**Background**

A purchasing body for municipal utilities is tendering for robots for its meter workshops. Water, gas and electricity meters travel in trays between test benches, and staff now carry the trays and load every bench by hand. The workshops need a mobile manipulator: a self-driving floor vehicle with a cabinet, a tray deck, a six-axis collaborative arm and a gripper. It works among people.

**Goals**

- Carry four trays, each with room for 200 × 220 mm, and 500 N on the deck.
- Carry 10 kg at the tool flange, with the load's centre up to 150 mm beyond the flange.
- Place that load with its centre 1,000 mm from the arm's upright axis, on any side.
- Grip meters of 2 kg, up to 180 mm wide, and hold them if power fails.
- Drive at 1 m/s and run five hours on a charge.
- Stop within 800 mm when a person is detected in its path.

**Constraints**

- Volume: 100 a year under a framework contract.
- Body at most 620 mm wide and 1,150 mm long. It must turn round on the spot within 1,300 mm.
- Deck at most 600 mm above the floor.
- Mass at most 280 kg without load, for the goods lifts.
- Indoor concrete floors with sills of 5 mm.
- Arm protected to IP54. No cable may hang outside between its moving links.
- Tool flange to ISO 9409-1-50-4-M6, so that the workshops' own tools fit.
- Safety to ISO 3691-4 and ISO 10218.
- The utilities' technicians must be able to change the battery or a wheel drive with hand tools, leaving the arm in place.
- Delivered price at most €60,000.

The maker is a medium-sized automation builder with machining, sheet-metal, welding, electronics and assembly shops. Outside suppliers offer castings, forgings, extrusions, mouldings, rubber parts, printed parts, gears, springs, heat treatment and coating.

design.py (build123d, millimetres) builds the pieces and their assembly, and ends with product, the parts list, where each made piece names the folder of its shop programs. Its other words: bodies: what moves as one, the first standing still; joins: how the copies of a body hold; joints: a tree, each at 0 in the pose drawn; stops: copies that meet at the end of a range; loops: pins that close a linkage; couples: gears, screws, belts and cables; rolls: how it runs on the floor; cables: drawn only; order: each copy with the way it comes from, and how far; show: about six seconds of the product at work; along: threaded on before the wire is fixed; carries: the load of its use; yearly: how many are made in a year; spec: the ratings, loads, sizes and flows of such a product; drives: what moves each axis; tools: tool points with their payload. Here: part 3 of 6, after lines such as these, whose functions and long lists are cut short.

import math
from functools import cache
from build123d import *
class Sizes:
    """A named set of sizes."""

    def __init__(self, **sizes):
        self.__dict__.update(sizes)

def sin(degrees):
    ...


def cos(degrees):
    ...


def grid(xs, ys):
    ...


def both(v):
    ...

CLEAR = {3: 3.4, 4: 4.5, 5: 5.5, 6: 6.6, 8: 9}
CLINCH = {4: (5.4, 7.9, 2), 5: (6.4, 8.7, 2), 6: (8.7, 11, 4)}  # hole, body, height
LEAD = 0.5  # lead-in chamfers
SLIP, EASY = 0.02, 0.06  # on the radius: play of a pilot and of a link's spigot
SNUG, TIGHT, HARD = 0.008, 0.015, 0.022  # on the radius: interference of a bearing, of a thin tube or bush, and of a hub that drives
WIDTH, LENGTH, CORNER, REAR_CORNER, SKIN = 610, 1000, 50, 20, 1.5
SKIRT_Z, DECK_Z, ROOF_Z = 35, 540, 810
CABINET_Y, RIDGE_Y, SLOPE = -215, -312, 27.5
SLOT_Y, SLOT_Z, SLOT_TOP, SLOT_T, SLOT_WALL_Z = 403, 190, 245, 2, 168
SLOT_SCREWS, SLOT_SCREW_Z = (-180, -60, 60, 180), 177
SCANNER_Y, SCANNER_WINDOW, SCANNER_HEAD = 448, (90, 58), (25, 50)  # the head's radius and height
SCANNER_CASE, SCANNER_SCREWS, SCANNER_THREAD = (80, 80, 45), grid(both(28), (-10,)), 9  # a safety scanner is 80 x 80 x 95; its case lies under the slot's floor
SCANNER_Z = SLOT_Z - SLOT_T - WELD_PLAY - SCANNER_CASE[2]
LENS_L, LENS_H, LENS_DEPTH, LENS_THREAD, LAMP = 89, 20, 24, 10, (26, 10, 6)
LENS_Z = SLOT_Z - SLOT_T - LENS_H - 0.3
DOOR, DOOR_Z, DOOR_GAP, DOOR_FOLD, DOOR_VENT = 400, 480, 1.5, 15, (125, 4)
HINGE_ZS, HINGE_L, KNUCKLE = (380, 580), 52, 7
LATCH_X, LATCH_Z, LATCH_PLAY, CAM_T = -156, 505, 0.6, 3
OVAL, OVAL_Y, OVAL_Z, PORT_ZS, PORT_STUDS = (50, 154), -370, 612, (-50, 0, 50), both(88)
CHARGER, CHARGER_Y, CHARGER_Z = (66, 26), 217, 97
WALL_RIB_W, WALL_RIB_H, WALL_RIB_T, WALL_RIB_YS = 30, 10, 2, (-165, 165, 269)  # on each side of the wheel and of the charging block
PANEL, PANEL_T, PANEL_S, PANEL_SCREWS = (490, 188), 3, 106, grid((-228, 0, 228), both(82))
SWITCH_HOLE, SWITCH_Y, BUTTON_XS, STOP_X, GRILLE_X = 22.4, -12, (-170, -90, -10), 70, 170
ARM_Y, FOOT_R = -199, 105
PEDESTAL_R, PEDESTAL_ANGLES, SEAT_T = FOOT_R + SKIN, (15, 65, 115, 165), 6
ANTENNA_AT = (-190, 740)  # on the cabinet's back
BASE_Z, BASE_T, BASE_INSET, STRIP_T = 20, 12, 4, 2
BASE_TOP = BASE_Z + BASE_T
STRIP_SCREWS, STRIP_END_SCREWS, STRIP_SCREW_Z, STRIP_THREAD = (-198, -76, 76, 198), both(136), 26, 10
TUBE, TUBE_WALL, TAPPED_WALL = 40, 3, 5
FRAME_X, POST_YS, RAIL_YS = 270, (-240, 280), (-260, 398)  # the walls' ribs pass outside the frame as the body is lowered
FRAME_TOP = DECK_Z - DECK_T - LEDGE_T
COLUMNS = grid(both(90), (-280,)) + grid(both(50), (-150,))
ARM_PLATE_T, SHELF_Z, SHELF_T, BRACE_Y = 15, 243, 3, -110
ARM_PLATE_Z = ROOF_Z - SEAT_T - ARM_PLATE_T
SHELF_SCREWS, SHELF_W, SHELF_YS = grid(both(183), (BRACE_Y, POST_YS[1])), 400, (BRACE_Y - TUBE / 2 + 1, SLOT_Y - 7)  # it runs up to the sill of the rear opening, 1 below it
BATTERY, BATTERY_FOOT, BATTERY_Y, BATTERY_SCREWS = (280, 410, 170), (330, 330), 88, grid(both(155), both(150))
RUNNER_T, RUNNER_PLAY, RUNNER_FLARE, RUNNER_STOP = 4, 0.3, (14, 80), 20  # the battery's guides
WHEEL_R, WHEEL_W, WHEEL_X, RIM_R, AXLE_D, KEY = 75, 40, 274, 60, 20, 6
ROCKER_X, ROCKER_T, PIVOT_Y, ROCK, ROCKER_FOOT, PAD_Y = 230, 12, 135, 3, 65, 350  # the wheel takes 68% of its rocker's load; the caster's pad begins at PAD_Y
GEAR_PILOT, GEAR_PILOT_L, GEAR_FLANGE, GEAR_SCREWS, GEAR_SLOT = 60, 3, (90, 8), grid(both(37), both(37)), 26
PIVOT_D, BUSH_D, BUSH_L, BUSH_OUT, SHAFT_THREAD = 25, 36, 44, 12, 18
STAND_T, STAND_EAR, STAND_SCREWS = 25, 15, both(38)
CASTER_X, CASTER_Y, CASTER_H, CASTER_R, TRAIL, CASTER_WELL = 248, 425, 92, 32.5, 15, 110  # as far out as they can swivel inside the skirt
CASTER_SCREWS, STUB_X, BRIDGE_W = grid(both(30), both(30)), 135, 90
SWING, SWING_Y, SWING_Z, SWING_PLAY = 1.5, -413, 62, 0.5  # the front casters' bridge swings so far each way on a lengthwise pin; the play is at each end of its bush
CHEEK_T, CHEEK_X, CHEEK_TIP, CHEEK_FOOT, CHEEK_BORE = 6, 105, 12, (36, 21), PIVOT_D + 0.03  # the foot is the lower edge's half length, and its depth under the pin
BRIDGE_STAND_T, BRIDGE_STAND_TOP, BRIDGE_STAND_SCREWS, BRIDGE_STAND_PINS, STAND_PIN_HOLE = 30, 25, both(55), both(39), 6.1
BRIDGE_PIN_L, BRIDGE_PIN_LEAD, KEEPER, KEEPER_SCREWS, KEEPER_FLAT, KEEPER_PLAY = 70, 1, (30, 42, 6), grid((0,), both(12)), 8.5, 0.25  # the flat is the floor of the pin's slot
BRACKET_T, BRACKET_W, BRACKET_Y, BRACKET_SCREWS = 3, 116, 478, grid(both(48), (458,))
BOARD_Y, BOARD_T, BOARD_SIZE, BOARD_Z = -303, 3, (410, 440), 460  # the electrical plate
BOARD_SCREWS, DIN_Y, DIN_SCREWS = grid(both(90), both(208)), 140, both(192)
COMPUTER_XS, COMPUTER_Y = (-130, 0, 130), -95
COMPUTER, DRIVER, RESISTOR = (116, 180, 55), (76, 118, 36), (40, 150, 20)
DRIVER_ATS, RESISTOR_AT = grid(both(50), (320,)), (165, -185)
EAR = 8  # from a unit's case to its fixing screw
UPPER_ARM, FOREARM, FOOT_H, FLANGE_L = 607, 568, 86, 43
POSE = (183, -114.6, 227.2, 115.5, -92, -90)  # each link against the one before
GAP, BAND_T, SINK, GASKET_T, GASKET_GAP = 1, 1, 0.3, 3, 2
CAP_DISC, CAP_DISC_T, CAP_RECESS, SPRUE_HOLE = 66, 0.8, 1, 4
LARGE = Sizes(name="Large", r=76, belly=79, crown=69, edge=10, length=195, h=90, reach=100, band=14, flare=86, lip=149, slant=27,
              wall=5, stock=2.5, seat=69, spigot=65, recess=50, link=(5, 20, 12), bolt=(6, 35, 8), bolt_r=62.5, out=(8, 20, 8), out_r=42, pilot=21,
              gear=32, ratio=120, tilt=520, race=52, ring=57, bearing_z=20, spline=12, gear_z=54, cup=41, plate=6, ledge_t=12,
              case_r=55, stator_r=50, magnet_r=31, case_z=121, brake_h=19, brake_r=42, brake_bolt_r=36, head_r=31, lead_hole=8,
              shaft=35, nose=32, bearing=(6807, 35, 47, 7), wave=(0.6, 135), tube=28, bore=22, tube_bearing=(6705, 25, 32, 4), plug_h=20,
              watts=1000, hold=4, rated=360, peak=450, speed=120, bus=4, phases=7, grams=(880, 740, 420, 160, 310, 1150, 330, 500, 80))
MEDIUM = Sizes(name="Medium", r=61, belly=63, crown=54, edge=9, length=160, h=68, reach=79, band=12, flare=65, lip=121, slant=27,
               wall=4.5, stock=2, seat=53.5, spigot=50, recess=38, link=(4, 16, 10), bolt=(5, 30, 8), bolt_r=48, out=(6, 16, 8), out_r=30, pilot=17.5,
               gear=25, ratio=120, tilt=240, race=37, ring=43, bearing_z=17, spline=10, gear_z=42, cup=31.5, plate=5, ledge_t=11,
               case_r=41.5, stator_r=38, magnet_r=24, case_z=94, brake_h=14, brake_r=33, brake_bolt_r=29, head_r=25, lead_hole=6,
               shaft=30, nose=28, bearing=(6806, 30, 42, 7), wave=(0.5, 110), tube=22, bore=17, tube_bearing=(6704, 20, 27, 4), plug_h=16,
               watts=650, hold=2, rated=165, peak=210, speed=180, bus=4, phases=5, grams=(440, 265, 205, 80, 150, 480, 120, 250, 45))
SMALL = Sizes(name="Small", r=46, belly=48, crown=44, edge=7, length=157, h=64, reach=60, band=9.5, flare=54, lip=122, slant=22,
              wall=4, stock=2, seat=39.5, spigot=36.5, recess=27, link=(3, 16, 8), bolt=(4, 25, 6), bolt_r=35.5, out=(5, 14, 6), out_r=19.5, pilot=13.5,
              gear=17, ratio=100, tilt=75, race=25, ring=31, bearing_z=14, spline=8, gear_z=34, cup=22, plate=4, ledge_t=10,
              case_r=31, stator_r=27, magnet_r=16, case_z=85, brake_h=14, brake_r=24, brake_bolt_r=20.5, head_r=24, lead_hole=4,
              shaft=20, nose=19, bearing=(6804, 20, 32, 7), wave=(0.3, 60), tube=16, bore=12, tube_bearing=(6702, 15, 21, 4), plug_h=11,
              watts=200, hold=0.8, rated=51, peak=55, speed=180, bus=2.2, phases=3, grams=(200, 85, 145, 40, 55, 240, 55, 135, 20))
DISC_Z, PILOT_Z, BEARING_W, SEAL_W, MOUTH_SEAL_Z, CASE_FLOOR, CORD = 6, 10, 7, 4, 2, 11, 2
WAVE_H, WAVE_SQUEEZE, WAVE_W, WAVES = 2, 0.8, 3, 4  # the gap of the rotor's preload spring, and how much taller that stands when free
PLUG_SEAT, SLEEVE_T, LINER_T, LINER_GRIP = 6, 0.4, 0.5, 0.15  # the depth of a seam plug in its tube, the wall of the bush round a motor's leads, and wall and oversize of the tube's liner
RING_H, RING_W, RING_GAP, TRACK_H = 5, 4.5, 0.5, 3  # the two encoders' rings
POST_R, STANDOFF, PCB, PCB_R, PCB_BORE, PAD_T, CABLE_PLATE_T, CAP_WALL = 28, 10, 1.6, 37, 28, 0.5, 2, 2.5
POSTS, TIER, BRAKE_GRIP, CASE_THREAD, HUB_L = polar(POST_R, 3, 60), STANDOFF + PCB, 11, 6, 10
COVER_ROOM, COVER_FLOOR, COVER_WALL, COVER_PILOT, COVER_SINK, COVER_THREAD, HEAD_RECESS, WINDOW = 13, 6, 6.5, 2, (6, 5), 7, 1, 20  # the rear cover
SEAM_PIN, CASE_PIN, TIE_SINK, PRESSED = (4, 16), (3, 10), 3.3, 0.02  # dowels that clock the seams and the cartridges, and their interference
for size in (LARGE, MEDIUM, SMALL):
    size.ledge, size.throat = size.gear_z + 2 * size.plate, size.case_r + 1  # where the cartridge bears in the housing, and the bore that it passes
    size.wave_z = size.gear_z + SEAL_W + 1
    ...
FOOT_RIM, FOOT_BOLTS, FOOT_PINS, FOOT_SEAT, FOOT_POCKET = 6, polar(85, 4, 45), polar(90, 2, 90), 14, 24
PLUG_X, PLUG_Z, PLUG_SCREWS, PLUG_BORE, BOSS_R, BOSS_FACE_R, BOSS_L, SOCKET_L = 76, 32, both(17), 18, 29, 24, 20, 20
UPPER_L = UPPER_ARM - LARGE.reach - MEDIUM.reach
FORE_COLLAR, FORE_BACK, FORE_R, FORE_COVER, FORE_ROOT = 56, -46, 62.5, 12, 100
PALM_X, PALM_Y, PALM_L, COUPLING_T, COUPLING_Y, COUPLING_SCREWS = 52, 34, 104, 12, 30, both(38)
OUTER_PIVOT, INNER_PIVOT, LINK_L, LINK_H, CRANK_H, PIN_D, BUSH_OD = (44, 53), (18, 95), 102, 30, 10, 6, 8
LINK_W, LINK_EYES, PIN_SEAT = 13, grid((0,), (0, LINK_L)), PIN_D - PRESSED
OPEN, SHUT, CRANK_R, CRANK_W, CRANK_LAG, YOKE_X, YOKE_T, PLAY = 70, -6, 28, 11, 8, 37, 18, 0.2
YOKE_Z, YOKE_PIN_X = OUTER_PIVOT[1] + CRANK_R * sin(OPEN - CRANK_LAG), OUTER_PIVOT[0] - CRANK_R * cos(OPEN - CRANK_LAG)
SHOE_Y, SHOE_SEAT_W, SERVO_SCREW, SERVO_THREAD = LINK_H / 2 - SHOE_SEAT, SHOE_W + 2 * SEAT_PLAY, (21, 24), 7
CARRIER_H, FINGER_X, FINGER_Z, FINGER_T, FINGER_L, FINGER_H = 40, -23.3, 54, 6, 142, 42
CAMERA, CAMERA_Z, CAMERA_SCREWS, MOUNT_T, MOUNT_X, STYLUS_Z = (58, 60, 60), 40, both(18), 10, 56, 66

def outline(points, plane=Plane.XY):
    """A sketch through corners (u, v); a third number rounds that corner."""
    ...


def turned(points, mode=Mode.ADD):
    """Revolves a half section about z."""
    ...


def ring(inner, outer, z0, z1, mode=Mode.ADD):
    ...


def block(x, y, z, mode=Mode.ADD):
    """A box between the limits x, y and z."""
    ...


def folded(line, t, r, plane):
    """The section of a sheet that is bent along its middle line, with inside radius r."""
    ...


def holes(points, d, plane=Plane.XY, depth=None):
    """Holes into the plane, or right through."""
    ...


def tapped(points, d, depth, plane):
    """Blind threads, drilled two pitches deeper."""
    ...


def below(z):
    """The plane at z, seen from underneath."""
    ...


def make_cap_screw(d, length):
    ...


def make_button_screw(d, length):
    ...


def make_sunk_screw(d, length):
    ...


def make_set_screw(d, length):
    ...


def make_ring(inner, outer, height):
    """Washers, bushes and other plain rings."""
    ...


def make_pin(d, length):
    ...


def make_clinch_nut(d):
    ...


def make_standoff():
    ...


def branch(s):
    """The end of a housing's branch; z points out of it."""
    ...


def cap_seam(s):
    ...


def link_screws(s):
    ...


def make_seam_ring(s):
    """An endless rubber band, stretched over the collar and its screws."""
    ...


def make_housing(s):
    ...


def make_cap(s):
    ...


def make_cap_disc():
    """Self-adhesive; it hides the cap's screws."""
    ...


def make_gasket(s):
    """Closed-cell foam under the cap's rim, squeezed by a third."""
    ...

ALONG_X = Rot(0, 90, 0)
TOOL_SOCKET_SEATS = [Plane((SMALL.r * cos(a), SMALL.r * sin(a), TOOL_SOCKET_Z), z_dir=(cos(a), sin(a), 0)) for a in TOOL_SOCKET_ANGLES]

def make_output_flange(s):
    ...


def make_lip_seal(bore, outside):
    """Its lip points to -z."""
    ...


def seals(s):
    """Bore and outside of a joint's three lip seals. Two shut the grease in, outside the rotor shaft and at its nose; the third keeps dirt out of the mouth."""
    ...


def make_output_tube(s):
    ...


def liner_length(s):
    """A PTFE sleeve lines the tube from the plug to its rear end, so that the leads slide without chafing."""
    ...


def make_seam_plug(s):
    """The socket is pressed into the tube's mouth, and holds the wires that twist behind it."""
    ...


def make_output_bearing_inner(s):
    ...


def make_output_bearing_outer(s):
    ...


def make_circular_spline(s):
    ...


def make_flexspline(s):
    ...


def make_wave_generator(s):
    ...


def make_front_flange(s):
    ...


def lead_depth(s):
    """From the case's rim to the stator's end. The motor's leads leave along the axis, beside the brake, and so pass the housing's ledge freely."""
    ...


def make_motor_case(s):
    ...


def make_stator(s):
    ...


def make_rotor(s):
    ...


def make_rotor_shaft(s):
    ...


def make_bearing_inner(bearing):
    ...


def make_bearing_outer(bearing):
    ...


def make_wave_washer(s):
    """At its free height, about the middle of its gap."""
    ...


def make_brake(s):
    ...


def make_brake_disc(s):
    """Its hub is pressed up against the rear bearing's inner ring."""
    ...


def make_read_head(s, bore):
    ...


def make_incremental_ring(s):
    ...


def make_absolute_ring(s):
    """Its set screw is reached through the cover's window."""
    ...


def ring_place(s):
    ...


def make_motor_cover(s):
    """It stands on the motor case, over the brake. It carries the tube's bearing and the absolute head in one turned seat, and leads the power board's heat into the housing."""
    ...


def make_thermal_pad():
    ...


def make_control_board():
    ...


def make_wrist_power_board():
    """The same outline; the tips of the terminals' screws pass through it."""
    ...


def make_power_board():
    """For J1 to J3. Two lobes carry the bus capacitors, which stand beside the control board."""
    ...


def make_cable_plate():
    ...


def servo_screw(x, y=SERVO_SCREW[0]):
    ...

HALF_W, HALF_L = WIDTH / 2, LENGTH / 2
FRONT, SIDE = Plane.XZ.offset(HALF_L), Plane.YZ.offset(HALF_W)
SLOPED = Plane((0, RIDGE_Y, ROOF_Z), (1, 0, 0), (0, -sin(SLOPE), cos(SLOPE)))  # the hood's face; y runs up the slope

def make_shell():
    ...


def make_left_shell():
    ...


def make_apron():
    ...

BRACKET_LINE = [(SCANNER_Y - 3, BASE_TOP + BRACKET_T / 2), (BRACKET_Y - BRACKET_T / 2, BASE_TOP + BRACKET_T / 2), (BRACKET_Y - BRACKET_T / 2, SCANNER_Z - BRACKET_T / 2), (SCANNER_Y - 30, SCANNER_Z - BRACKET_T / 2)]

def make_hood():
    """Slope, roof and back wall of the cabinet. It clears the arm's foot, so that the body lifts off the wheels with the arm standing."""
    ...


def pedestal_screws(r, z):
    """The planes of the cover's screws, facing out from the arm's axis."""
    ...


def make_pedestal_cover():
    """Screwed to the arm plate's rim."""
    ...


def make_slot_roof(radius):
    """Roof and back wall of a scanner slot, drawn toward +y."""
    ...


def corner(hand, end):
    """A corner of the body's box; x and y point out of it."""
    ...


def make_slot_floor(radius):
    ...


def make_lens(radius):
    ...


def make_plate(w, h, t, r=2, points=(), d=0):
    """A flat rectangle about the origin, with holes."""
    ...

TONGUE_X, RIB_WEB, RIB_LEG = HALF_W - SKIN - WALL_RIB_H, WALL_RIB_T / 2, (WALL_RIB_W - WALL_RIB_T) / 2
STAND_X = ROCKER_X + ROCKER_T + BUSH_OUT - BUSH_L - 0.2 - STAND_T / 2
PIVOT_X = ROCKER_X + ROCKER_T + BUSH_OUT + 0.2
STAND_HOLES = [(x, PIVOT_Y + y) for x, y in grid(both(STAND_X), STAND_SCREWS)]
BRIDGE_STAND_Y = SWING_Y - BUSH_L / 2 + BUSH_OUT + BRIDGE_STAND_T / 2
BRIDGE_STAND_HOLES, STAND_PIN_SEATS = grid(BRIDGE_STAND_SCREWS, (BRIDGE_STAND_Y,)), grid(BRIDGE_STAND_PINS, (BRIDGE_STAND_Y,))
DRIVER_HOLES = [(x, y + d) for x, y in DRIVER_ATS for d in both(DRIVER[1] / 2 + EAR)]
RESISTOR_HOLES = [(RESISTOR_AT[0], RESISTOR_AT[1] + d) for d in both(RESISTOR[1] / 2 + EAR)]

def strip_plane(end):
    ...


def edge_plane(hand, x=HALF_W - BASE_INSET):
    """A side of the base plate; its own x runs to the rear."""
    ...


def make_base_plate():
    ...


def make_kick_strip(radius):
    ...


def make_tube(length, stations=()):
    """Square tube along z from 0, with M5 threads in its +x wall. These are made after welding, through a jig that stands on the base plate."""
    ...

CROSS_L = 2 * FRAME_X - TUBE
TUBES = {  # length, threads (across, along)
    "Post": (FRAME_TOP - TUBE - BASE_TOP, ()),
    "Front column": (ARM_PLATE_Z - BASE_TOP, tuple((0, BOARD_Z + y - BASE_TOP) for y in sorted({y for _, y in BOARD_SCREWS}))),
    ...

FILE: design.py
@cache
def make_arm_plate():
    with BuildPart() as plate:
        with BuildSketch():
            Circle(FOOT_R)
            with Locations((0, -64)):
                RectangleRounded(2 * FOOT_R + 24, 82, 4)
        extrude(amount=ARM_PLATE_T)
        holes(FOOT_BOLTS, 8)
        holes(FOOT_PINS, PIN_SEAT)
        for plane in pedestal_screws(FOOT_R, ARM_PLATE_T / 2):
            tapped([(0, 0)], 4, STRIP_THREAD, plane)
    return plate.part


@cache
def make_arm_seat():
    """It stands in the roof's opening, so that the foot's screws clamp solid steel."""
    with BuildPart() as seat:
        ring(FOOT_R - 40, FOOT_R, 0, SEAT_T)
        holes(FOOT_BOLTS, CLEAR[8])
        holes(FOOT_PINS, CLEAR[6])
    return seat.part


BRIDGE_HOLES = tuple((x + u, v) for x in both(CASTER_X) for u, v in CASTER_SCREWS)


@cache
def make_caster_bridge():
    """It swings on its cheeks, so that both front casters bear alike. Its notch lets a key down to the screws of the scanner's bracket."""
    with BuildPart() as bridge:
        with BuildSketch():
            RectangleRounded(2 * CASTER_X + BRIDGE_W, BRIDGE_W, 6)
            with Locations((0, -BRIDGE_W / 2)):
                RectangleRounded(BRACKET_W + 16, 48, 6, mode=Mode.SUBTRACT)
        extrude(amount=BASE_T)
        holes(BRIDGE_HOLES, 8)
    return bridge.part


CHEEK_FACE = BUSH_L / 2 + SWING_PLAY + CHEEK_T  # a cheek's outside, from the middle of the bush
KEEPER_X = KEEPER_FLAT + KEEPER_PLAY + KEEPER[0] / 2
KEEPER_HOLES = [(KEEPER_X + x, y) for x, y in KEEPER_SCREWS]
KEEPER_SLOT = (CHEEK_FACE - KEEPER_PLAY, CHEEK_FACE + KEEPER[2] + KEEPER_PLAY)
BRIDGE_PIN_ZS = (-CHEEK_FACE - BRIDGE_PIN_LEAD, BRIDGE_PIN_L - CHEEK_FACE - BRIDGE_PIN_LEAD)


@cache
def make_bridge_cheek():
    """Flat, about the pin. Two are welded under the caster bridge as its ribs and its fork, and then reamed in line."""
    top, (foot, depth) = CASTER_H - SWING_Z, CHEEK_FOOT
    half = [(foot, -depth, 10), (CHEEK_X, top - CHEEK_TIP, 4), (CHEEK_X, top)]
    with BuildPart() as cheek:
        extrude(outline(half + [(-x, *rest) for x, *rest in half[::-1]]), CHEEK_T, (0, 0, 1))
        holes([(0, 0)], CHEEK_BORE)
        holes(KEEPER_HOLES, 6)
    return cheek.part


def bridge_pin_section():
    z0, z1 = BRIDGE_PIN_ZS
    return [(0, z0), (PIVOT_D / 2, z0, BRIDGE_PIN_LEAD), (PIVOT_D / 2, z1, BRIDGE_PIN_LEAD), (0, z1)]


@cache
def make_bridge_pin():
    """Along z, from the middle of its bush, where it runs greased."""
    with BuildPart() as pin:
        turned(bridge_pin_section())
        block((KEEPER_FLAT, PIVOT_D), both(PIVOT_D), KEEPER_SLOT, Mode.SUBTRACT)
    return pin.part


def make_pin_keeper():
    """Its edge lies in the pin's slot, so that the pin neither turns nor wanders in the cheeks."""
    return make_plate(*KEEPER, 3, tuple(KEEPER_SCREWS), CLEAR[6])


@cache
def make_caster_pad():
    with BuildPart() as pad:
        extrude(outline([(-44, PAD_Y - CASTER_Y), (44, PAD_Y - CASTER_Y), (44, 44, 6), (-44, 44, 6)]), BASE_T)
        holes(CASTER_SCREWS, 8)
    return pad.part


@cache
def make_rocker():
    """Flat: x runs back from the wheel's axis. Its lower edge meets the base plate at both ends of the travel. The drive lifts out through the slot, with its wheel on."""
    low, head = (BASE_TOP - WHEEL_R + ROCKER_FOOT * sin(ROCK)) / cos(ROCK), GEAR_FLANGE[0] / 2 + 1
    shelf, top = CASTER_H + BASE_T - WHEEL_R, 48
    corners = [(-head, -head, 8), (head, -head, 8), (head + 6, low + 8, 6), (PIVOT_Y - ROCKER_FOOT - 6, low + 8, 4), (PIVOT_Y - ROCKER_FOOT, low), (PIVOT_Y + ROCKER_FOOT, low), (PAD_Y, shelf - 2 * BASE_T, 10),
               (PAD_Y, shelf), (PAD_Y + 35, shelf), (PAD_Y + 35, top, 10), (PAD_Y - 20, top, 30), (PIVOT_Y + ROCKER_FOOT, 32, 30), (head + 40, 32, 30), (head, head, 10), (-head, head, 8)]
    with BuildPart() as rocker:
        extrude(outline(corners), ROCKER_T, (0, 0, 1))
        holes([(0, 0)], GEAR_PILOT)
        block(both(GEAR_SLOT / 2), (0, top), (0, ROCKER_T), Mode.SUBTRACT)
        holes(GEAR_SCREWS, 6)
        holes([(PIVOT_Y, 0)], BUSH_D)
    return rocker.part


def rocker_bush_section():
    bore, seat = PIVOT_D / 2 + 0.05, BUSH_D / 2 + 2 * HARD
    return [(bore, 0, LEAD), (seat + 4, 0, LEAD), (seat + 4, BUSH_OUT), (seat, BUSH_OUT), (seat, BUSH_L, 1), (bore, BUSH_L, LEAD)]


@cache
def make_rocker_bush():
    with BuildPart() as bush:
        turned(rocker_bush_section())
    return bush.part


@cache
def make_cross_shaft():
    with BuildPart() as shaft:
        Cylinder(PIVOT_D / 2, 2 * PIVOT_X)
        tapped([(0, 0)], 8, SHAFT_THREAD, Plane.XY.offset(PIVOT_X))
        tapped([(0, 0)], 8, SHAFT_THREAD, below(-PIVOT_X))
    return shaft.part


STAND_TOP = 22


def stand_outline(sole, top, screws):
    """A head about the bore, on a sole with an ear for each screw."""
    w, ear = screws[1] + 12, sole + STAND_EAR
    return outline([(-w, sole), (w, sole), (w, ear), (top, ear, 7), (top, top, 12), (-top, top, 12), (-top, ear, 7), (-w, ear)])


@cache
def make_stand():
    """Its bore lies along z, and its sole toward -y."""
    with BuildPart() as stand:
        extrude(stand_outline(BASE_TOP - WHEEL_R, STAND_TOP, STAND_SCREWS), STAND_T / 2, both=True)
        Hole(PIVOT_D / 2 + SLIP)
        holes(grid(STAND_SCREWS, (0,)), CLEAR[8], Plane.XZ)
        holes([(0, 0)], 6, Plane((0, STAND_TOP, 0), z_dir=(0, 1, 0)), 12)
    return stand.part


@cache
def make_bridge_stand():
    """It holds the caster bridge's bush, the same as a rocker's. Its bore lies along z, and its sole toward -y."""
    with BuildPart() as stand:
        extrude(stand_outline(BASE_TOP - SWING_Z, BRIDGE_STAND_TOP, BRIDGE_STAND_SCREWS), BRIDGE_STAND_T / 2, both=True)
        with Locations(Plane.XY.offset(BRIDGE_STAND_T / 2)):
            CounterSinkHole(BUSH_D / 2, BUSH_D / 2 + LEAD, counter_sink_angle=90)
        holes(grid(BRIDGE_STAND_SCREWS, (0,)), CLEAR[8], Plane.XZ)
        holes(grid(BRIDGE_STAND_PINS, (0,)), STAND_PIN_HOLE, Plane.XZ)
    return stand.part


HUB_ZS = (ROCKER_T + 4, ROCKER_T + 38)  # from the gear's face


@cache
def make_gearmotor():
    """Its face is z = 0, and the shaft points to +z."""
    with BuildPart() as motor:
        turned([(0, -66), (40, -66, 3), (40, 0, LEAD), (GEAR_PILOT / 2 - SLIP, 0), (GEAR_PILOT / 2 - SLIP, GEAR_PILOT_L, LEAD), (0, GEAR_PILOT_L)])
        with BuildSketch():
            RectangleRounded(GEAR_FLANGE[0], GEAR_FLANGE[0], 8)
        extrude(amount=-GEAR_FLANGE[1])
        with BuildSketch(Plane.XY.offset(-66)):
            RectangleRounded(60, 60, 8)
        extrude(amount=-122)
        holes(GEAR_SCREWS, CLEAR[6])
        turned([(0, -30.1), (20.05, -30.1), (20.05, -9.9), (12.54, -9.9), (12.54, GEAR_PILOT_L), (0, GEAR_PILOT_L)], Mode.SUBTRACT)
    return motor.part


@cache
def make_gear_output():
    with BuildPart() as shaft:
        turned([(0, -30), (20, -30), (20, -10), (12.5, -10), (12.5, HUB_ZS[0]), (AXLE_D / 2 - 0.01, HUB_ZS[0]), (AXLE_D / 2 - 0.01, HUB_ZS[1] - 1, 1), (0, HUB_ZS[1] - 1)])
        holes([(0, 0)], 6, Plane.XY.offset(HUB_ZS[1] - 1), 16)
        block((AXLE_D / 2 - 3.5, AXLE_D), both(KEY / 2 - TIGHT), (HUB_ZS[0] + 4, HUB_ZS[0] + 29), Mode.SUBTRACT)  # DIN 6885, P9
    return shaft.part


@cache
def make_key():
    with BuildPart() as key:
        block((AXLE_D / 2 - 3.5, AXLE_D / 2 + 2.5), both(KEY / 2), (HUB_ZS[0] + 4, HUB_ZS[0] + 29))
    return key.part


TYRE_ZS = (WHEEL_X - ROCKER_X - WHEEL_W / 2, WHEEL_X - ROCKER_X + WHEEL_W / 2)


def wheel_hub_section():
    (z0, z1), (t0, t1), bore = HUB_ZS, TYRE_ZS, AXLE_D / 2
    return [(bore, z0, LEAD), (20, z0, LEAD), (20, t0), (RIM_R, t0, LEAD), (RIM_R, t1, LEAD), (RIM_R - 8, t1, 1), (RIM_R - 14, z1), (bore, z1, LEAD)]


KEYWAY = AXLE_D / 2 + 2.8


@cache
def make_wheel_hub():
    with BuildPart() as hub:
        turned(wheel_hub_section())
        block((0, KEYWAY), both(KEY / 2), HUB_ZS, Mode.SUBTRACT)
    return hub.part


@cache
def make_tyre():
    with BuildPart() as tyre:
        revolve(outline([(RIM_R, TYRE_ZS[0]), (WHEEL_R, TYRE_ZS[0], 3), (WHEEL_R, TYRE_ZS[1], 3), (RIM_R, TYRE_ZS[1])], Plane.XZ), Axis.Z)
    return tyre.part

@cache
def make_caster_plate():
    """Its top is z = 0."""
    with BuildPart() as plate:
        with BuildSketch():
            RectangleRounded(80, 80, 8)
        extrude(amount=-4)
        turned([(0, -4), (10, -4), (10, -12), (16, -12), (16, -15), (0, -15)])
        holes(CASTER_SCREWS, CLEAR[8])
    return plate.part


@cache
def make_caster_fork():
    axle = CASTER_R - CASTER_H
    with BuildPart() as fork:
        turned([(10.04, -4.05), (29, -4.05, 2), (29, -19), (0, -19), (0, -15.1), (16.1, -15.1), (16.1, -11.95), (10.04, -11.95)])
        for x in (-20, 17):
            extrude(outline([(-20, -17), (20, -17), (TRAIL + 13, axle - 11, 8), (TRAIL - 10, axle - 11, 8)], Plane.YZ.offset(x)), 3, (1, 0, 0))
        with Locations(Pos(0, TRAIL, axle) * ALONG_X):
            Cylinder(5, 40)
    return fork.part


@cache
def make_caster_wheel():
    with BuildPart() as wheel:
        revolve(outline([(5.04, -16.9), (12, -16.9), (14, -15), (CASTER_R, -15, 4), (CASTER_R, 15, 4), (14, 15), (12, 16.9), (5.04, 16.9)], Plane.XZ), Axis.Z)
    return wheel.part


@cache
def make_scanner_bracket():
    """Drawn at the rear. It narrows to the scanner's width, so that a key passes down to its screws."""
    half = [(BRACKET_W / 2, 0), (BRACKET_W / 2, 50), (SCANNER_CASE[0] / 2, SCANNER_Z - 25), (SCANNER_CASE[0] / 2, SLOT_Z)]
    with BuildPart() as bracket:
        extrude(folded(BRACKET_LINE, BRACKET_T, BRACKET_T, Plane.YZ), BRACKET_W / 2, both=True)
        extrude(outline(half + [(-x, z) for x, z in half[::-1]], Plane.XZ), LENGTH, both=True, mode=Mode.INTERSECT)
        holes(BRACKET_SCREWS, CLEAR[5], Plane.XY.offset(BASE_TOP + BRACKET_T), BRACKET_T)
        holes(SCANNER_SCREWS, CLEAR[5], Plane((0, SCANNER_Y, SCANNER_Z)), BRACKET_T)
    return bracket.part


@cache
def make_scanner():
    with BuildPart() as scanner:
        with BuildSketch():
            RectangleRounded(*SCANNER_CASE[:2], 8)
        extrude(amount=SCANNER_CASE[2])
        holes([(x, -y) for x, y in SCANNER_SCREWS], 5, below(0), SCANNER_THREAD)
    return scanner.part


@cache
def make_scanner_head():
    (r, h), z = SCANNER_HEAD, SCANNER_CASE[2]
    with BuildPart() as head:
        turned([(0, z), (r - 1, z), (r, z + h - 12), (r, z + h, 3), (0, z + h)])
    return head.part


BATTERY_HOLES = [(x, BATTERY_Y + y) for x, y in BATTERY_SCREWS]


@cache
def make_shelf():
    with BuildPart() as shelf:
        with BuildSketch():
            with Locations((0, sum(SHELF_YS) / 2)):
                RectangleRounded(SHELF_W, SHELF_YS[1] - SHELF_YS[0], 6)
            with Locations((0, BATTERY_Y)):
                RectangleRounded(BATTERY[0] - 80, BATTERY[1] - 130, 20, mode=Mode.SUBTRACT)
        extrude(amount=SHELF_T)
        holes(SHELF_SCREWS, CLEAR[5])
        holes(BATTERY_HOLES, CLINCH[6][0])
    return shelf.part


@cache
def make_battery_guide():
    """Flared at the rear; its front end stops the battery over its screw holes. The left one is the right one turned over."""
    (front, rear), edge, stop = SHELF_YS, BATTERY_FOOT[0] / 2 + RUNNER_PLAY, BATTERY_Y - BATTERY_FOOT[1] / 2
    nose = BATTERY[0] / 2 + 2
    with BuildPart() as guide:
        extrude(outline([(SHELF_W / 2, front, 6), (SHELF_W / 2, rear, 6), (edge + RUNNER_FLARE[0], rear, 3), (edge, rear - RUNNER_FLARE[1], 20), (edge, stop, 2), (nose, stop, 2), (nose, stop - RUNNER_STOP, 2), (edge, front, 6)]), RUNNER_T, (0, 0, 1))
        holes(SHELF_SCREWS[1::2], CLEAR[5])
    return guide.part


@cache
def make_battery():
    w, length, h = BATTERY
    with BuildPart() as pack:
        with BuildSketch():
            RectangleRounded(*BATTERY_FOOT, 5)
        extrude(amount=3)
        with BuildSketch():
            RectangleRounded(w, length, 10)
        extrude(amount=h)
        block((70, 110), (-length / 2 + 20, -length / 2 + 65), (h, h + 16))  # its keyed plug
        holes(BATTERY_SCREWS, CLEAR[6])
    return pack.part


# ---------------------------------------------------------------- Electrics
COMPUTER_HOLES = [(x, COMPUTER_Y + d) for x in COMPUTER_XS for d in both(COMPUTER[1] / 2 + EAR)]
BOARD_NUTS = COMPUTER_HOLES + grid(DIN_SCREWS, (DIN_Y,))


@cache
def make_electrical_plate():
    with BuildPart() as plate:
        with BuildSketch():
            RectangleRounded(*BOARD_SIZE, 6)
        extrude(amount=BOARD_T)
        holes(BOARD_SCREWS, CLEAR[5])
        holes(BOARD_NUTS, CLINCH[5][0])
    return plate.part


@cache
def make_unit(w, length, h):
    """A cased unit with cooling ribs, sockets at one end and two ears."""
    with BuildPart() as unit:
        block(both(w / 2 - 6), both(length / 2 + 2 * EAR), (0, 2))
        block(both(w / 2), both(length / 2), (0, h - 4))
        with GridLocations(12, 1, int(w // 12), 1):
            Box(3, length, h, align=(Align.CENTER, Align.CENTER, Align.MIN))
        for x in both(w / 4):
            block((x - 6, x + 6), (length / 2 - 6, length / 2), (h / 2 - 4, h / 2 + 4), Mode.SUBTRACT)
        holes(grid((0,), both(length / 2 + EAR)), CLEAR[5])
    return unit.part


DIN, DIN_H = 35, 7.5  # top-hat rail, EN 60715


@cache
def make_din_rail():
    half = [(12.5, 1), (12.5, DIN_H), (DIN / 2, DIN_H), (DIN / 2, DIN_H - 1), (13.5, DIN_H - 1), (13.5, 0)]
    with BuildPart() as rail:
        extrude(outline(half + [(-y, z) for y, z in half[::-1]], Plane.YZ), DIN_SCREWS[1] + 12, both=True)
        holes(grid(DIN_SCREWS, (0,)), CLEAR[5])
    return rail.part


@cache
def make_rail_module(w, h, depth):
    """Switchgear that clips on the rail, with a step for its terminals."""
    half = [(DIN / 2 + 0.05, DIN_H), (DIN / 2 + 0.05, DIN_H - 1), (DIN / 2 - 0.5, DIN_H - 1), (DIN / 2 + 0.5, 4), (h / 2, 4), (h / 2, 0.7 * depth), (22.5, 0.7 * depth), (22.5, depth)]
    with BuildPart() as module:
        extrude(outline(half + [(-y, z) for y, z in half[::-1]], Plane.YZ), w / 2 - 0.25, both=True)
    return module.part


MODULES = {  # width, height, depth; what it is; grams; colour
    "Fuse holder": ((27, 90, 72), "fuse holder with 50 A gG fuse, 80 V DC", 160, "light grey plastic"),
    "Isolator": ((36, 86, 76), "two-pole DC isolator 80 V 63 A", 240, "white plastic"),
    "Precharge module": ((35, 100, 84), "precharge relay and brake chopper module 48 V 63 A", 380, "dark grey plastic"),
    "Contactor": ((45, 86, 86), "DC contactor 48 V 63 A, 24 V coil, mirror contacts", 520, "light grey plastic"),
    "Converter": ((40, 120, 90), "DC/DC converter 48 V to 24 V 360 W", 850, "aluminium"),
    "Safety controller": ((45, 100, 90), "two-channel safety controller 24 V 5 W, with delayed outputs, speed monitor and Ethernet", 300, "yellow plastic"),
    "Release unit": ((35, 100, 90), "brake release unit 24 V 3 A, with axis selector, hold-to-run key and protected buffer battery", 420, "orange plastic"),
    "Network switch": ((30, 100, 80), "gigabit switch, 8 ports, 24 V 5 W", 350, "dark blue paint"),
    "Terminal strip": ((40, 60, 48), "terminal block group 48 V 76 A, with a fuse for each branch", 180, "grey plastic"),
    "Charge relay": ((27, 90, 72), "two-pole charge relay 60 V 30 A with fuse, which closes when it senses the charger", 220, "dark grey plastic"),
}
RAIL_ROW = ["Fuse holder", "Isolator", "Contactor", "Contactor", "Precharge module", "Terminal strip", "Converter", "Network switch", "Safety controller", "Release unit", "Charge relay"]
RAIL_WIDTHS = [MODULES[name][0][0] for name in RAIL_ROW]
RAIL_XS = [sum(RAIL_WIDTHS[:k]) + w / 2 - sum(RAIL_WIDTHS) / 2 for k, w in enumerate(RAIL_WIDTHS)]


def on_rail(name):
    return [BOARD * Pos(x, DIN_Y) * make_rail_module(*MODULES[name][0]) for x, kind in zip(RAIL_XS, RAIL_ROW) if kind == name]


# ---------------------------------------------------------------- Places
ENDS = (Rot(0, 0, 0), Rot(0, 0, 180))  # rear and front
CORNERS = [corner(hand, end) for end in (1, -1) for hand in (1, -1)]
LAMPS = [at * Plane((-LENS_DEPTH - 11, -LENS_DEPTH - 11, LENS_Z + LENS_H / 2), (1, -1, 0), (-1, -1, 0)).location for at in CORNERS]
PANEL_AT = SLOPED.location * Pos(0, -PANEL_S, 0)
PANEL_FACE = PANEL_AT * Pos(0, 0, PANEL_T)
SWITCHES = [PANEL_FACE * Pos(x, SWITCH_Y) for x in (*BUTTON_XS, STOP_X)]
INSIDE_FRONT, BACK = FRONT.offset(-SKIN).location, Plane((0, HALF_L, 0), (-1, 0, 0), (0, 1, 0)).location
PORT_PLATE = SIDE.offset(-SKIN - SLOT_T).location * Pos(OVAL_Y, OVAL_Z)
PORTS = [PORT_PLATE * Pos(0, z, SLOT_T) for z in PORT_ZS]
CHARGER_AT, LATCH = SIDE.location * Pos(CHARGER_Y, CHARGER_Z), FRONT.location * Pos(LATCH_X, LATCH_Z)
HINGES = [Pos(DOOR / 2 - DOOR_GAP / 2, -HALF_L, z) for z in HINGE_ZS]
BOARD = Plane.XZ.offset(-BOARD_Y).location * Pos(0, BOARD_Z)  # on the electrical plate's face
FLIP = Rot(180, 0, 0)
ANTENNA = Plane((ANTENNA_AT[0], CABINET_Y, ANTENNA_AT[1]), z_dir=(0, 1, 0)).location
WHEELS = [Plane((hand * ROCKER_X, 0, WHEEL_R), (0, 1, 0), (hand, 0, 0)).location for hand in (1, -1)]  # on the gears' faces
TONGUES = [edge_plane(hand, TONGUE_X + WALL_RIB_T).location * Pos(y, 0) for hand in (1, -1) for y in WALL_RIB_YS]
ROCKER_XS = (ROCKER_X, -ROCKER_X - ROCKER_T)
CASTERS = [Pos(hand * CASTER_X, end * CASTER_Y, CASTER_H) for end in (1, -1) for hand in (1, -1)]
CASTER_AXLE = Pos(0, TRAIL, CASTER_R - CASTER_H) * ALONG_X
PIVOT_ENDS = [Plane((hand * PIVOT_X, PIVOT_Y, WHEEL_R), z_dir=(hand, 0, 0)).location for hand in (1, -1)]
SWING_AT = Plane.XZ.offset(-SWING_Y).location * Pos(0, SWING_Z)  # in the middle of the caster bridge's bush; z points ahead
ALONG_Y = Plane((0, 0, 0), (0, 0, 1), (0, 1, 0)).location  # a tube's threaded wall up
ACROSS = Plane((-CROSS_L / 2, 0, 0), (0, 0, 1), (1, 0, 0)).location

FOOT = Pos(0, ARM_Y, ROOF_Z)
OVER, UNDER = Pos(0, 0, GAP), Pos(0, 0, -GAP)
TURNS = [Rot(0, 0, angle) for angle in POSE]
AT_1 = FOOT * Pos(0, 0, FOOT_H) * OVER * TURNS[0]
AT_2 = AT_1 * branch(LARGE) * OVER * TURNS[1]
AT_3 = AT_2 * Pos(UPPER_ARM, 0, LARGE.h - MEDIUM.h) * Rot(0, 0, 180)
FORE = AT_3 * TURNS[2] * UNDER * Pos(0, 0, -FORE_COLLAR)
AT_4 = FORE * Pos(FOREARM, 0, 0) * Rot(0, 180, 0) * Pos(0, 0, -SMALL.h)
AT_5 = AT_4 * TURNS[3] * UNDER * branch(SMALL).inverse()
AT_6 = AT_5 * TURNS[4] * UNDER * branch(SMALL).inverse()
FLANGE = AT_6 * TURNS[5] * UNDER
TOOL = FLANGE * Pos(0, 0, -FLANGE_L) * Rot(0, 180, 0)
PLUG = FOOT * Plane((PLUG_X, 0, PLUG_Z), (0, 1, 0), (1, 0, 0)).location
ARM_SOCKET = PLUG * Pos(0, 0, BOSS_L)
ELBOW_COVER = FORE * Pos(0, 0, FORE_BACK) * FLIP

# The nine seams: size, the collar's end, the body.
SEAMS = [Sizes(s=s, at=at, body=body) for s, at, body in (
    (LARGE, FOOT * Pos(0, 0, FOOT_H), "chassis"), (LARGE, AT_1 * branch(LARGE), "shoulder"), (LARGE, AT_2 * branch(LARGE), "upper arm"),
    (MEDIUM, AT_3 * branch(MEDIUM), "upper arm"), (MEDIUM, FORE * Pos(0, 0, FORE_COLLAR), "forearm"), (SMALL, AT_4 * branch(SMALL), "forearm"),
    (SMALL, AT_5 * branch(SMALL), "wrist 1"), (SMALL, AT_6 * branch(SMALL), "wrist 2"), (SMALL, FLANGE, "hand"))]
# The six joints: size, the housing's mouth, the body of the housing, the seam of the output flange, travel each way, angle from its zero.
JOINTS = [Sizes(name=f"J{k + 1}", s=s, at=at, body=body, seam=SEAMS[seam], out=SEAMS[seam].at * OVER, travel=travel, angle=angle) for k, (s, at, body, seam, travel, angle) in enumerate((
    (LARGE, AT_1, "shoulder", 0, 360, POSE[0] - 180), (LARGE, AT_2, "upper arm", 1, 360, POSE[1] + 180), (MEDIUM, AT_3, "upper arm", 4, 160, POSE[2] - 180),
    (SMALL, AT_4, "forearm", 6, 360, POSE[3] - 180), (SMALL, AT_5, "wrist 1", 7, 360, POSE[4]), (SMALL, AT_6, "wrist 2", 8, 360, POSE[5])))]


def up(z):
    return Pos(0, 0, z)


def at_points(points, z=0, turn=Location()):
    return [Pos(x, y, z) * turn for x, y in points]


def seal(kind):
    return lambda s: make_lip_seal(*seals(s)[kind])


# What a joint of each size holds: who carries it, its shape, and its places.
JOINT_PARTS = {
    "housing": ("case", make_housing, None), "cap": ("case", make_cap, None), "gasket": ("case", make_gasket, lambda s: [cap_seam(s).location]),
    "motor case": ("case", make_motor_case, None), "front flange": ("case", make_front_flange, None), "stator": ("case", make_stator, None),
    "shaft seal": ("case", seal("shaft seal"), lambda s: [up(s.gear_z)]), "mouth seal": ("case", seal("mouth seal"), lambda s: [up(MOUTH_SEAL_Z)]),
    "lead bush": ("case", lambda s: make_ring(s.lead_hole - 2 * SLEEVE_T, s.lead_hole, lead_depth(s)), lambda s: at_points(s.lead_at, s.stator_zs[1] + 0.5)),
    "brake": ("case", make_brake, None), "motor cover": ("case", make_motor_cover, None),
    "bearing outer ring": ("case", lambda s: make_bearing_outer(s.bearing), lambda s: [up(s.front_z), up(s.rear_z)]),
    "tube bearing outer ring": ("case", lambda s: make_bearing_outer(s.tube_bearing), lambda s: [up(s.head_z)]),
    "wave washer": ("case", make_wave_washer, lambda s: [up(s.wave_z + WAVE_H / 2)]),
    "circular spline": ("case", make_circular_spline, None), "crossed roller outer ring": ("case", make_output_bearing_outer, None),
    "incremental head": ("case", lambda s: make_read_head(s, s.shaft + 2), lambda s: [up(s.brake_z)]),
    "absolute head": ("case", lambda s: make_read_head(s, s.tube_bearing[2] - 2.4), lambda s: [up(s.head_z - PCB)]),
    "reducer screw": ("case", lambda s: make_cap_screw(*s.bolt[:2]), lambda s: at_points(s.bolts, s.gear_z - s.spline, FLIP)),
    "tie screw": ("case", lambda s: make_cap_screw(3, s.tie_l), lambda s: at_points(s.ties, s.gear_z - s.spline + TIE_SINK, FLIP)),
    "brake screw": ("case", lambda s: make_cap_screw(3, 16), lambda s: at_points(s.brake_bolts, s.case_z + BRAKE_GRIP)),
    "cover screw": ("case", lambda s: make_cap_screw(3, s.cover_l), lambda s: at_points(s.cover_bolts, s.cover_z - COVER_SINK[1])),
    "rotor shaft": ("rotor", make_rotor_shaft, None), "rotor": ("rotor", make_rotor, None), "wave generator": ("rotor", make_wave_generator, None),
    "bearing inner ring": ("rotor", lambda s: make_bearing_inner(s.bearing), lambda s: [up(s.front_z), up(s.rear_z)]), "brake disc": ("rotor", make_brake_disc, None),
    "incremental ring": ("rotor", make_incremental_ring, lambda s: [up(s.track_z)]),
    "output flange": ("output", make_output_flange, None), "output tube": ("output", make_output_tube, None), "flexspline": ("output", make_flexspline, None),
    "crossed roller inner ring": ("output", make_output_bearing_inner, None), "nose seal": ("output", seal("nose seal"), lambda s: [up(s.bearing_z) * FLIP]),
    "flange screw": ("output", lambda s: make_cap_screw(*s.out[:2]), lambda s: at_points(s.outs, -GAP, FLIP)), "seam plug": ("output", make_seam_plug, lambda s: [UNDER]),
    "tube liner": ("output", lambda s: make_ring(s.bore - 2 * LINER_T, s.bore + LINER_GRIP, liner_length(s)), lambda s: [up(PLUG_SEAT)]),
    "tube bearing inner ring": ("tube", lambda s: make_bearing_inner(s.tube_bearing), lambda s: [up(s.head_z)]),
    "absolute ring": ("tube", make_absolute_ring, lambda s: [ring_place(s)]),
    "set screw": ("tube", lambda s: make_set_screw(3, 4), lambda s: [ring_place(s) * Pos(s.tube_bearing[1] / 2 + 4, 0, RING_H / 2) * ALONG_X]),
}
# What joints of several sizes share.
SHARED_PARTS = {
    "Case pin": (lambda: make_pin(*CASE_PIN), lambda s: at_points(s.dowel, s.ledge - s.plate)),
    "Head screw": (lambda: make_button_screw(3, 6), lambda s: at_points(s.head_bolts, s.brake_z + PCB) + at_points(s.head_bolts, s.head_z - PCB, FLIP)),
    "Thermal pad": (make_thermal_pad, lambda s: [up(s.cover_z)]),
    "Standoff": (make_standoff, lambda s: [at for k in range(2) for at in at_points(POSTS, s.power_z + PCB + k * TIER)]),
    "Power board": (make_power_board, lambda s: [] if s is SMALL else [up(s.power_z)]), "Wrist power board": (make_wrist_power_board, lambda s: [up(s.power_z)] if s is SMALL else []),
    "Control board": (make_control_board, lambda s: [up(s.power_z + TIER)]),
    "Cable plate": (make_cable_plate, lambda s: [up(s.power_z + 2 * TIER)]),
    "Cap screw": (lambda: make_cap_screw(3, 10), lambda s: at_points(POSTS, s.well_z + CAP_WALL)),
    "Cap disc": (make_cap_disc, lambda s: [up(s.length - CAP_RECESS)]),
}


def spots(s, kind):
    where = SHARED_PARTS[kind][1] if kind in SHARED_PARTS else JOINT_PARTS[kind][2]
    return where(s) if where else [Location()]


def in_joints(s, kind):
    carrier, make, _ = JOINT_PARTS[kind]
    return [(j.out if carrier == "output" else j.at) * at * make(s) for j in JOINTS if j.s is s for at in spots(s, kind)]


def in_all_joints(kind):
    return [j.at * at * SHARED_PARTS[kind][0]() for j in JOINTS for at in spots(j.s, kind)]


def seam_rings(s):
    return [seam.at * make_seam_ring(s) for seam in SEAMS if seam.s is s]


def seam_screws(s):
    return [seam.at * at * make_sunk_screw(*s.link[:2]) for seam in SEAMS if seam.s is s for at in link_screws(s)]


HANDS = (TOOL, TOOL * Rot(0, 0, 180))  # the two fingers
OUTER_LINK, INNER_LINK = (Pos(x, 0, z) * Rot(0, OPEN, 0) for x, z in (OUTER_PIVOT, INNER_PIVOT))
SHOE = Plane((0, SHOE_Y, YOKE_Z), (0, 0, 1), (0, 1, 0)).location
SERVO_SCREWS = [at * servo_screw(x).location for at in HANDS for x in both(PALM_X)]
CARRIER = Pos(OUTER_PIVOT[0] + LINK_L * sin(OPEN), 0, OUTER_PIVOT[1] + LINK_L * cos(OPEN))
FINGER = CARRIER * Plane((FINGER_X, 0, FINGER_Z), (0, 0, 1), (1, 0, 0)).location
MOUNT = TOOL * Plane((0, PALM_Y + MOUNT_T, 0), (1, 0, 0), (0, -1, 0)).location
CAMERA_AT = TOOL * Pos(0, PALM_Y + MOUNT_T, CAMERA_Z)
TOOL_SOCKETS = [FLANGE * seat.location for seat in TOOL_SOCKET_SEATS]
COUPLER, COUPLER_AT = (26, 44), SEAMS[2].at * up(UPPER_L - 50)  # the plug between J2's and J3's leads
WRIST_FUSE, WRIST_FUSE_AT = (14, 44), FORE * Pos(40, 12, 0) * ALONG_X  # behind the elbow cover


def upright(x, z, length):
    """A pin or bush of that length, centred across the gripper."""
    return Pos(x, length / 2, z) * Rot(90, 0, 0)


if __name__ == "__main__":
    assembly = Compound(children=[
        Location() * make_base_plate(),  # Base plate-1
        ENDS[0] * make_kick_strip(REAR_CORNER),  # Rear kick strip-1
        ENDS[1] * make_kick_strip(CORNER),  # Front kick strip-1
        *[strip_plane(end).location * Pos(x, 0, STRIP_T) * make_button_screw(4, 10) for end in (1, -1) for x in STRIP_SCREWS],  # Strip screw
        *[edge_plane(hand).location * Pos(y, 0, STRIP_T) * make_button_screw(4, 10) for hand in (1, -1) for y in STRIP_END_SCREWS],  # Strip end screw
        *[Pos(x, y, BASE_TOP) * make_tube(*TUBES["Post"]) for x, y in grid(both(FRAME_X), POST_YS)],  # Post
        *[Pos(x, y, BASE_TOP) * Rot(0, 0, -90) * make_tube(*TUBES["Front column"]) for x, y in COLUMNS[:2]],  # Front column
        *[Pos(x, y, BASE_TOP) * make_tube(*TUBES["Rear column"]) for x, y in COLUMNS[2:]],  # Rear column
        Pos(FRAME_X, RAIL_YS[0], FRAME_TOP - TUBE / 2) * ALONG_Y * make_tube(*TUBES["Long rail"]),  # Long rail-1
        Pos(-FRAME_X, RAIL_YS[0], FRAME_TOP - TUBE / 2) * ALONG_Y * make_tube(*TUBES["Left long rail"]),  # Left long rail-1
        *[Pos(0, y, FRAME_TOP - TUBE / 2) * ACROSS * make_tube(*TUBES["Cross rail"]) for y in (POST_YS[0], BRACE_Y, RAIL_YS[1] - TUBE)],  # Cross rail
        *[Pos(0, y, SHELF_Z - TUBE / 2) * ACROSS * make_tube(*TUBES["Shelf rail"]) for y in (BRACE_Y, POST_YS[1])],  # Shelf rail
        *[Pos(x, -CASTER_Y, BASE_TOP) * make_tube(*TUBES["Stub"]) for x in both(STUB_X)],  # Stub
        Pos(0, -CASTER_Y, CASTER_H) * make_caster_bridge(),  # Caster bridge-1
        *[SWING_AT * up(z) * make_bridge_cheek() for z in (CHEEK_FACE - CHEEK_T, -CHEEK_FACE)],  # Bridge cheek
        SWING_AT * make_bridge_pin(),  # Bridge pin-1
        SWING_AT * Pos(KEEPER_X, 0, CHEEK_FACE) * make_pin_keeper(),  # Pin keeper-1
        *[SWING_AT * at * make_cap_screw(6, 12) for at in at_points(KEEPER_HOLES, CHEEK_FACE + KEEPER[2])],  # Keeper screw
        Pos(0, ARM_Y, ARM_PLATE_Z) * make_arm_plate(),  # Arm plate-1
        FOOT * up(-SEAT_T) * make_arm_seat(),  # Arm seat-1
        *[Pos(x, 0, WHEEL_R) * Plane.YZ.location * make_rocker() for x in ROCKER_XS],  # Rocker
        *[at * make_caster_pad() for at in CASTERS[:2]],  # Caster pad
        *[at * up(-0.2) * FLIP * make_rocker_bush() for at in PIVOT_ENDS],  # Rocker bush
        Pos(0, PIVOT_Y, WHEEL_R) * ALONG_X * make_cross_shaft(),  # Cross shaft-1
        *[Pos(x, PIVOT_Y, WHEEL_R) * Plane.YZ.location * make_stand() for x in (STAND_X, -STAND_X)],  # Stand
        *[Pos(x, y, BASE_TOP + STAND_EAR) * make_cap_screw(8, 25) for x, y in STAND_HOLES],  # Stand screw
        *[Pos(x, PIVOT_Y, WHEEL_R + PIVOT_D / 2 + 10) * make_set_screw(6, 10) for x in (STAND_X, -STAND_X)],  # Stand set screw
        SWING_AT * up(SWING_Y - BRIDGE_STAND_Y) * make_bridge_stand(),  # Bridge stand-1

        SWING_AT * up(BUSH_L / 2) * FLIP * make_rocker_bush(),  # Rocker bush-3
        *[at * make_pin(6, 24) for at in at_points(STAND_PIN_SEATS, BASE_Z)],  # Stand pin
        *[at * make_cap_screw(8, 25) for at in at_points(BRIDGE_STAND_HOLES, BASE_TOP + STAND_EAR)],  # Stand screw
        *[at * make_ring(8.4, 35, 3) for at in PIVOT_ENDS],  # Shaft washer
        *[at * up(3) * make_button_screw(8, 16) for at in PIVOT_ENDS],  # Shaft screw
        *[at * make_gearmotor() for at in WHEELS],  # Wheel gearmotor
        *[at * make_gear_output() for at in WHEELS],  # Wheel shaft
        *[at * spot * make_cap_screw(6, 20) for at in WHEELS for spot in at_points(GEAR_SCREWS, -GEAR_FLANGE[1], FLIP)],  # Gearmotor screw
        *[at * make_key() for at in WHEELS],  # Wheel key
        *[at * make_wheel_hub() for at in WHEELS],  # Wheel hub
        *[at * make_tyre() for at in WHEELS],  # Tyre
        *[at * up(HUB_ZS[1]) * make_ring(6.4, 30, 3) for at in WHEELS],  # Wheel washer
        *[at * up(HUB_ZS[1] + 3) * make_cap_screw(6, 16) for at in WHEELS],  # Wheel screw
        *[at * make_caster_plate() for at in CASTERS],  # Caster plate
        *[at * make_caster_fork() for at in CASTERS],  # Caster fork
        *[at * CASTER_AXLE * make_caster_wheel() for at in CASTERS],  # Caster wheel
        *[at * spot * make_button_screw(8, 16) for at in CASTERS for spot in at_points(CASTER_SCREWS, -4, FLIP)],  # Caster screw
        *[at * make_scanner_bracket() for at in ENDS],  # Scanner bracket
        *[at * Pos(0, SCANNER_Y, SCANNER_Z) * make_scanner() for at in ENDS],  # Scanner
        *[at * Pos(0, SCANNER_Y, SCANNER_Z) * make_scanner_head() for at in ENDS],  # Scanner head
        *[at * Pos(x, SCANNER_Y + y, SCANNER_Z - BRACKET_T) * FLIP * make_cap_screw(5, 10) for at in ENDS for x, y in SCANNER_SCREWS],  # Scanner screw
        *[at * spot * make_cap_screw(5, 12) for at in ENDS for spot in at_points(BRACKET_SCREWS, BASE_TOP + BRACKET_T)],  # Bracket screw
        *[Pos(x, y, BASE_TOP) * make_unit(*DRIVER) for x, y in DRIVER_ATS],  # Wheel driver
        Pos(*RESISTOR_AT, BASE_TOP) * make_unit(*RESISTOR),  # Brake resistor-1
        *[at * make_button_screw(5, 10) for at in at_points(DRIVER_HOLES + RESISTOR_HOLES, BASE_TOP + 2)],  # Driver screw
        up(SHELF_Z) * make_shelf(),  # Shelf-1
        *[at * make_clinch_nut(6) for at in at_points(BATTERY_HOLES, SHELF_Z, FLIP)],  # Shelf nut
        *[up(SHELF_Z + SHELF_T) * at * make_battery_guide() for at in (Location(), up(RUNNER_T) * Rot(0, 180, 0))],  # Battery guide
        *[at * make_button_screw(5, 12) for at in at_points(SHELF_SCREWS, SHELF_Z + SHELF_T + RUNNER_T)],  # Shelf screw
        Pos(0, BATTERY_Y, SHELF_Z + SHELF_T) * make_battery(),  # Battery-1
        *[at * make_cap_screw(6, 10) for at in at_points(BATTERY_HOLES, SHELF_Z + SHELF_T + 3)],  # Battery screw
        BOARD * up(-BOARD_T) * make_electrical_plate(),  # Electrical plate-1
        *[BOARD * at * make_clinch_nut(5) for at in at_points(BOARD_NUTS, -BOARD_T, FLIP)],  # Plate nut
        *[BOARD * at * make_button_screw(5, 10) for at in at_points(BOARD_SCREWS)],  # Plate screw
        BOARD * Pos(0, DIN_Y) * make_din_rail(),  # Mounting rail-1
        *[BOARD * Pos(x, DIN_Y, 1) * make_button_screw(5, 6) for x in DIN_SCREWS],  # Rail screw
        *on_rail("Fuse holder"),  # Fuse holder
        *on_rail("Isolator"),  # Isolator
        *on_rail("Contactor"),  # Contactor
        *on_rail("Precharge module"),  # Precharge module
        *on_rail("Terminal strip"),  # Terminal strip
        *on_rail("Converter"),  # Converter
        *on_rail("Network switch"),  # Network switch
        *on_rail("Safety controller"),  # Safety controller
        *on_rail("Release unit"),  # Release unit
        *on_rail("Charge relay"),  # Charge relay
        BOARD * Pos(COMPUTER_XS[0], COMPUTER_Y) * make_unit(*COMPUTER),  # Base controller-1
        BOARD * Pos(COMPUTER_XS[1], COMPUTER_Y) * make_unit(*COMPUTER),  # Computer-1
        BOARD * Pos(COMPUTER_XS[2], COMPUTER_Y) * make_unit(*COMPUTER),  # Arm controller-1
        *[BOARD * at * make_button_screw(5, 8) for at in at_points(COMPUTER_HOLES, 2)],  # Controller screw
        Location() * make_shell(),  # Shell-1
        Location() * make_left_shell(),  # Left shell-1
        Location() * make_apron(),  # Apron-1
        Location() * make_hood(),  # Hood-1
        Pos(0, ARM_Y, DECK_Z) * make_pedestal_cover(),  # Pedestal cover-1
        *[Pos(0, ARM_Y) * plane.location * make_button_screw(4, 10) for plane in pedestal_screws(PEDESTAL_R, ARM_PLATE_Z + ARM_PLATE_T / 2)],  # Pedestal screw
        ENDS[0] * make_slot_roof(REAR_CORNER),  # Rear slot roof-1
        ENDS[1] * make_slot_roof(CORNER),  # Front slot roof-1
        ENDS[0] * make_slot_floor(REAR_CORNER),  # Rear slot floor-1
        ENDS[1] * make_slot_floor(CORNER),  # Front slot floor-1
        *[at * Pos(x, SLOT_Y - SLOT_T, SLOT_SCREW_Z) * Rot(90, 0, 0) * make_button_screw(4, 8) for at in ENDS for x in SLOT_SCREWS],  # Slot screw
        *[at * Pos(x, SLOT_Y + SLOT_T, SLOT_SCREW_Z) * Rot(-90, 0, 0) * make_clinch_nut(4) for at in ENDS for x in SLOT_SCREWS],  # Slot nut
        *[at * up(SLOT_Z - SLOT_T) * make_lens(REAR_CORNER) for at in CORNERS[:2]],  # Rear lens
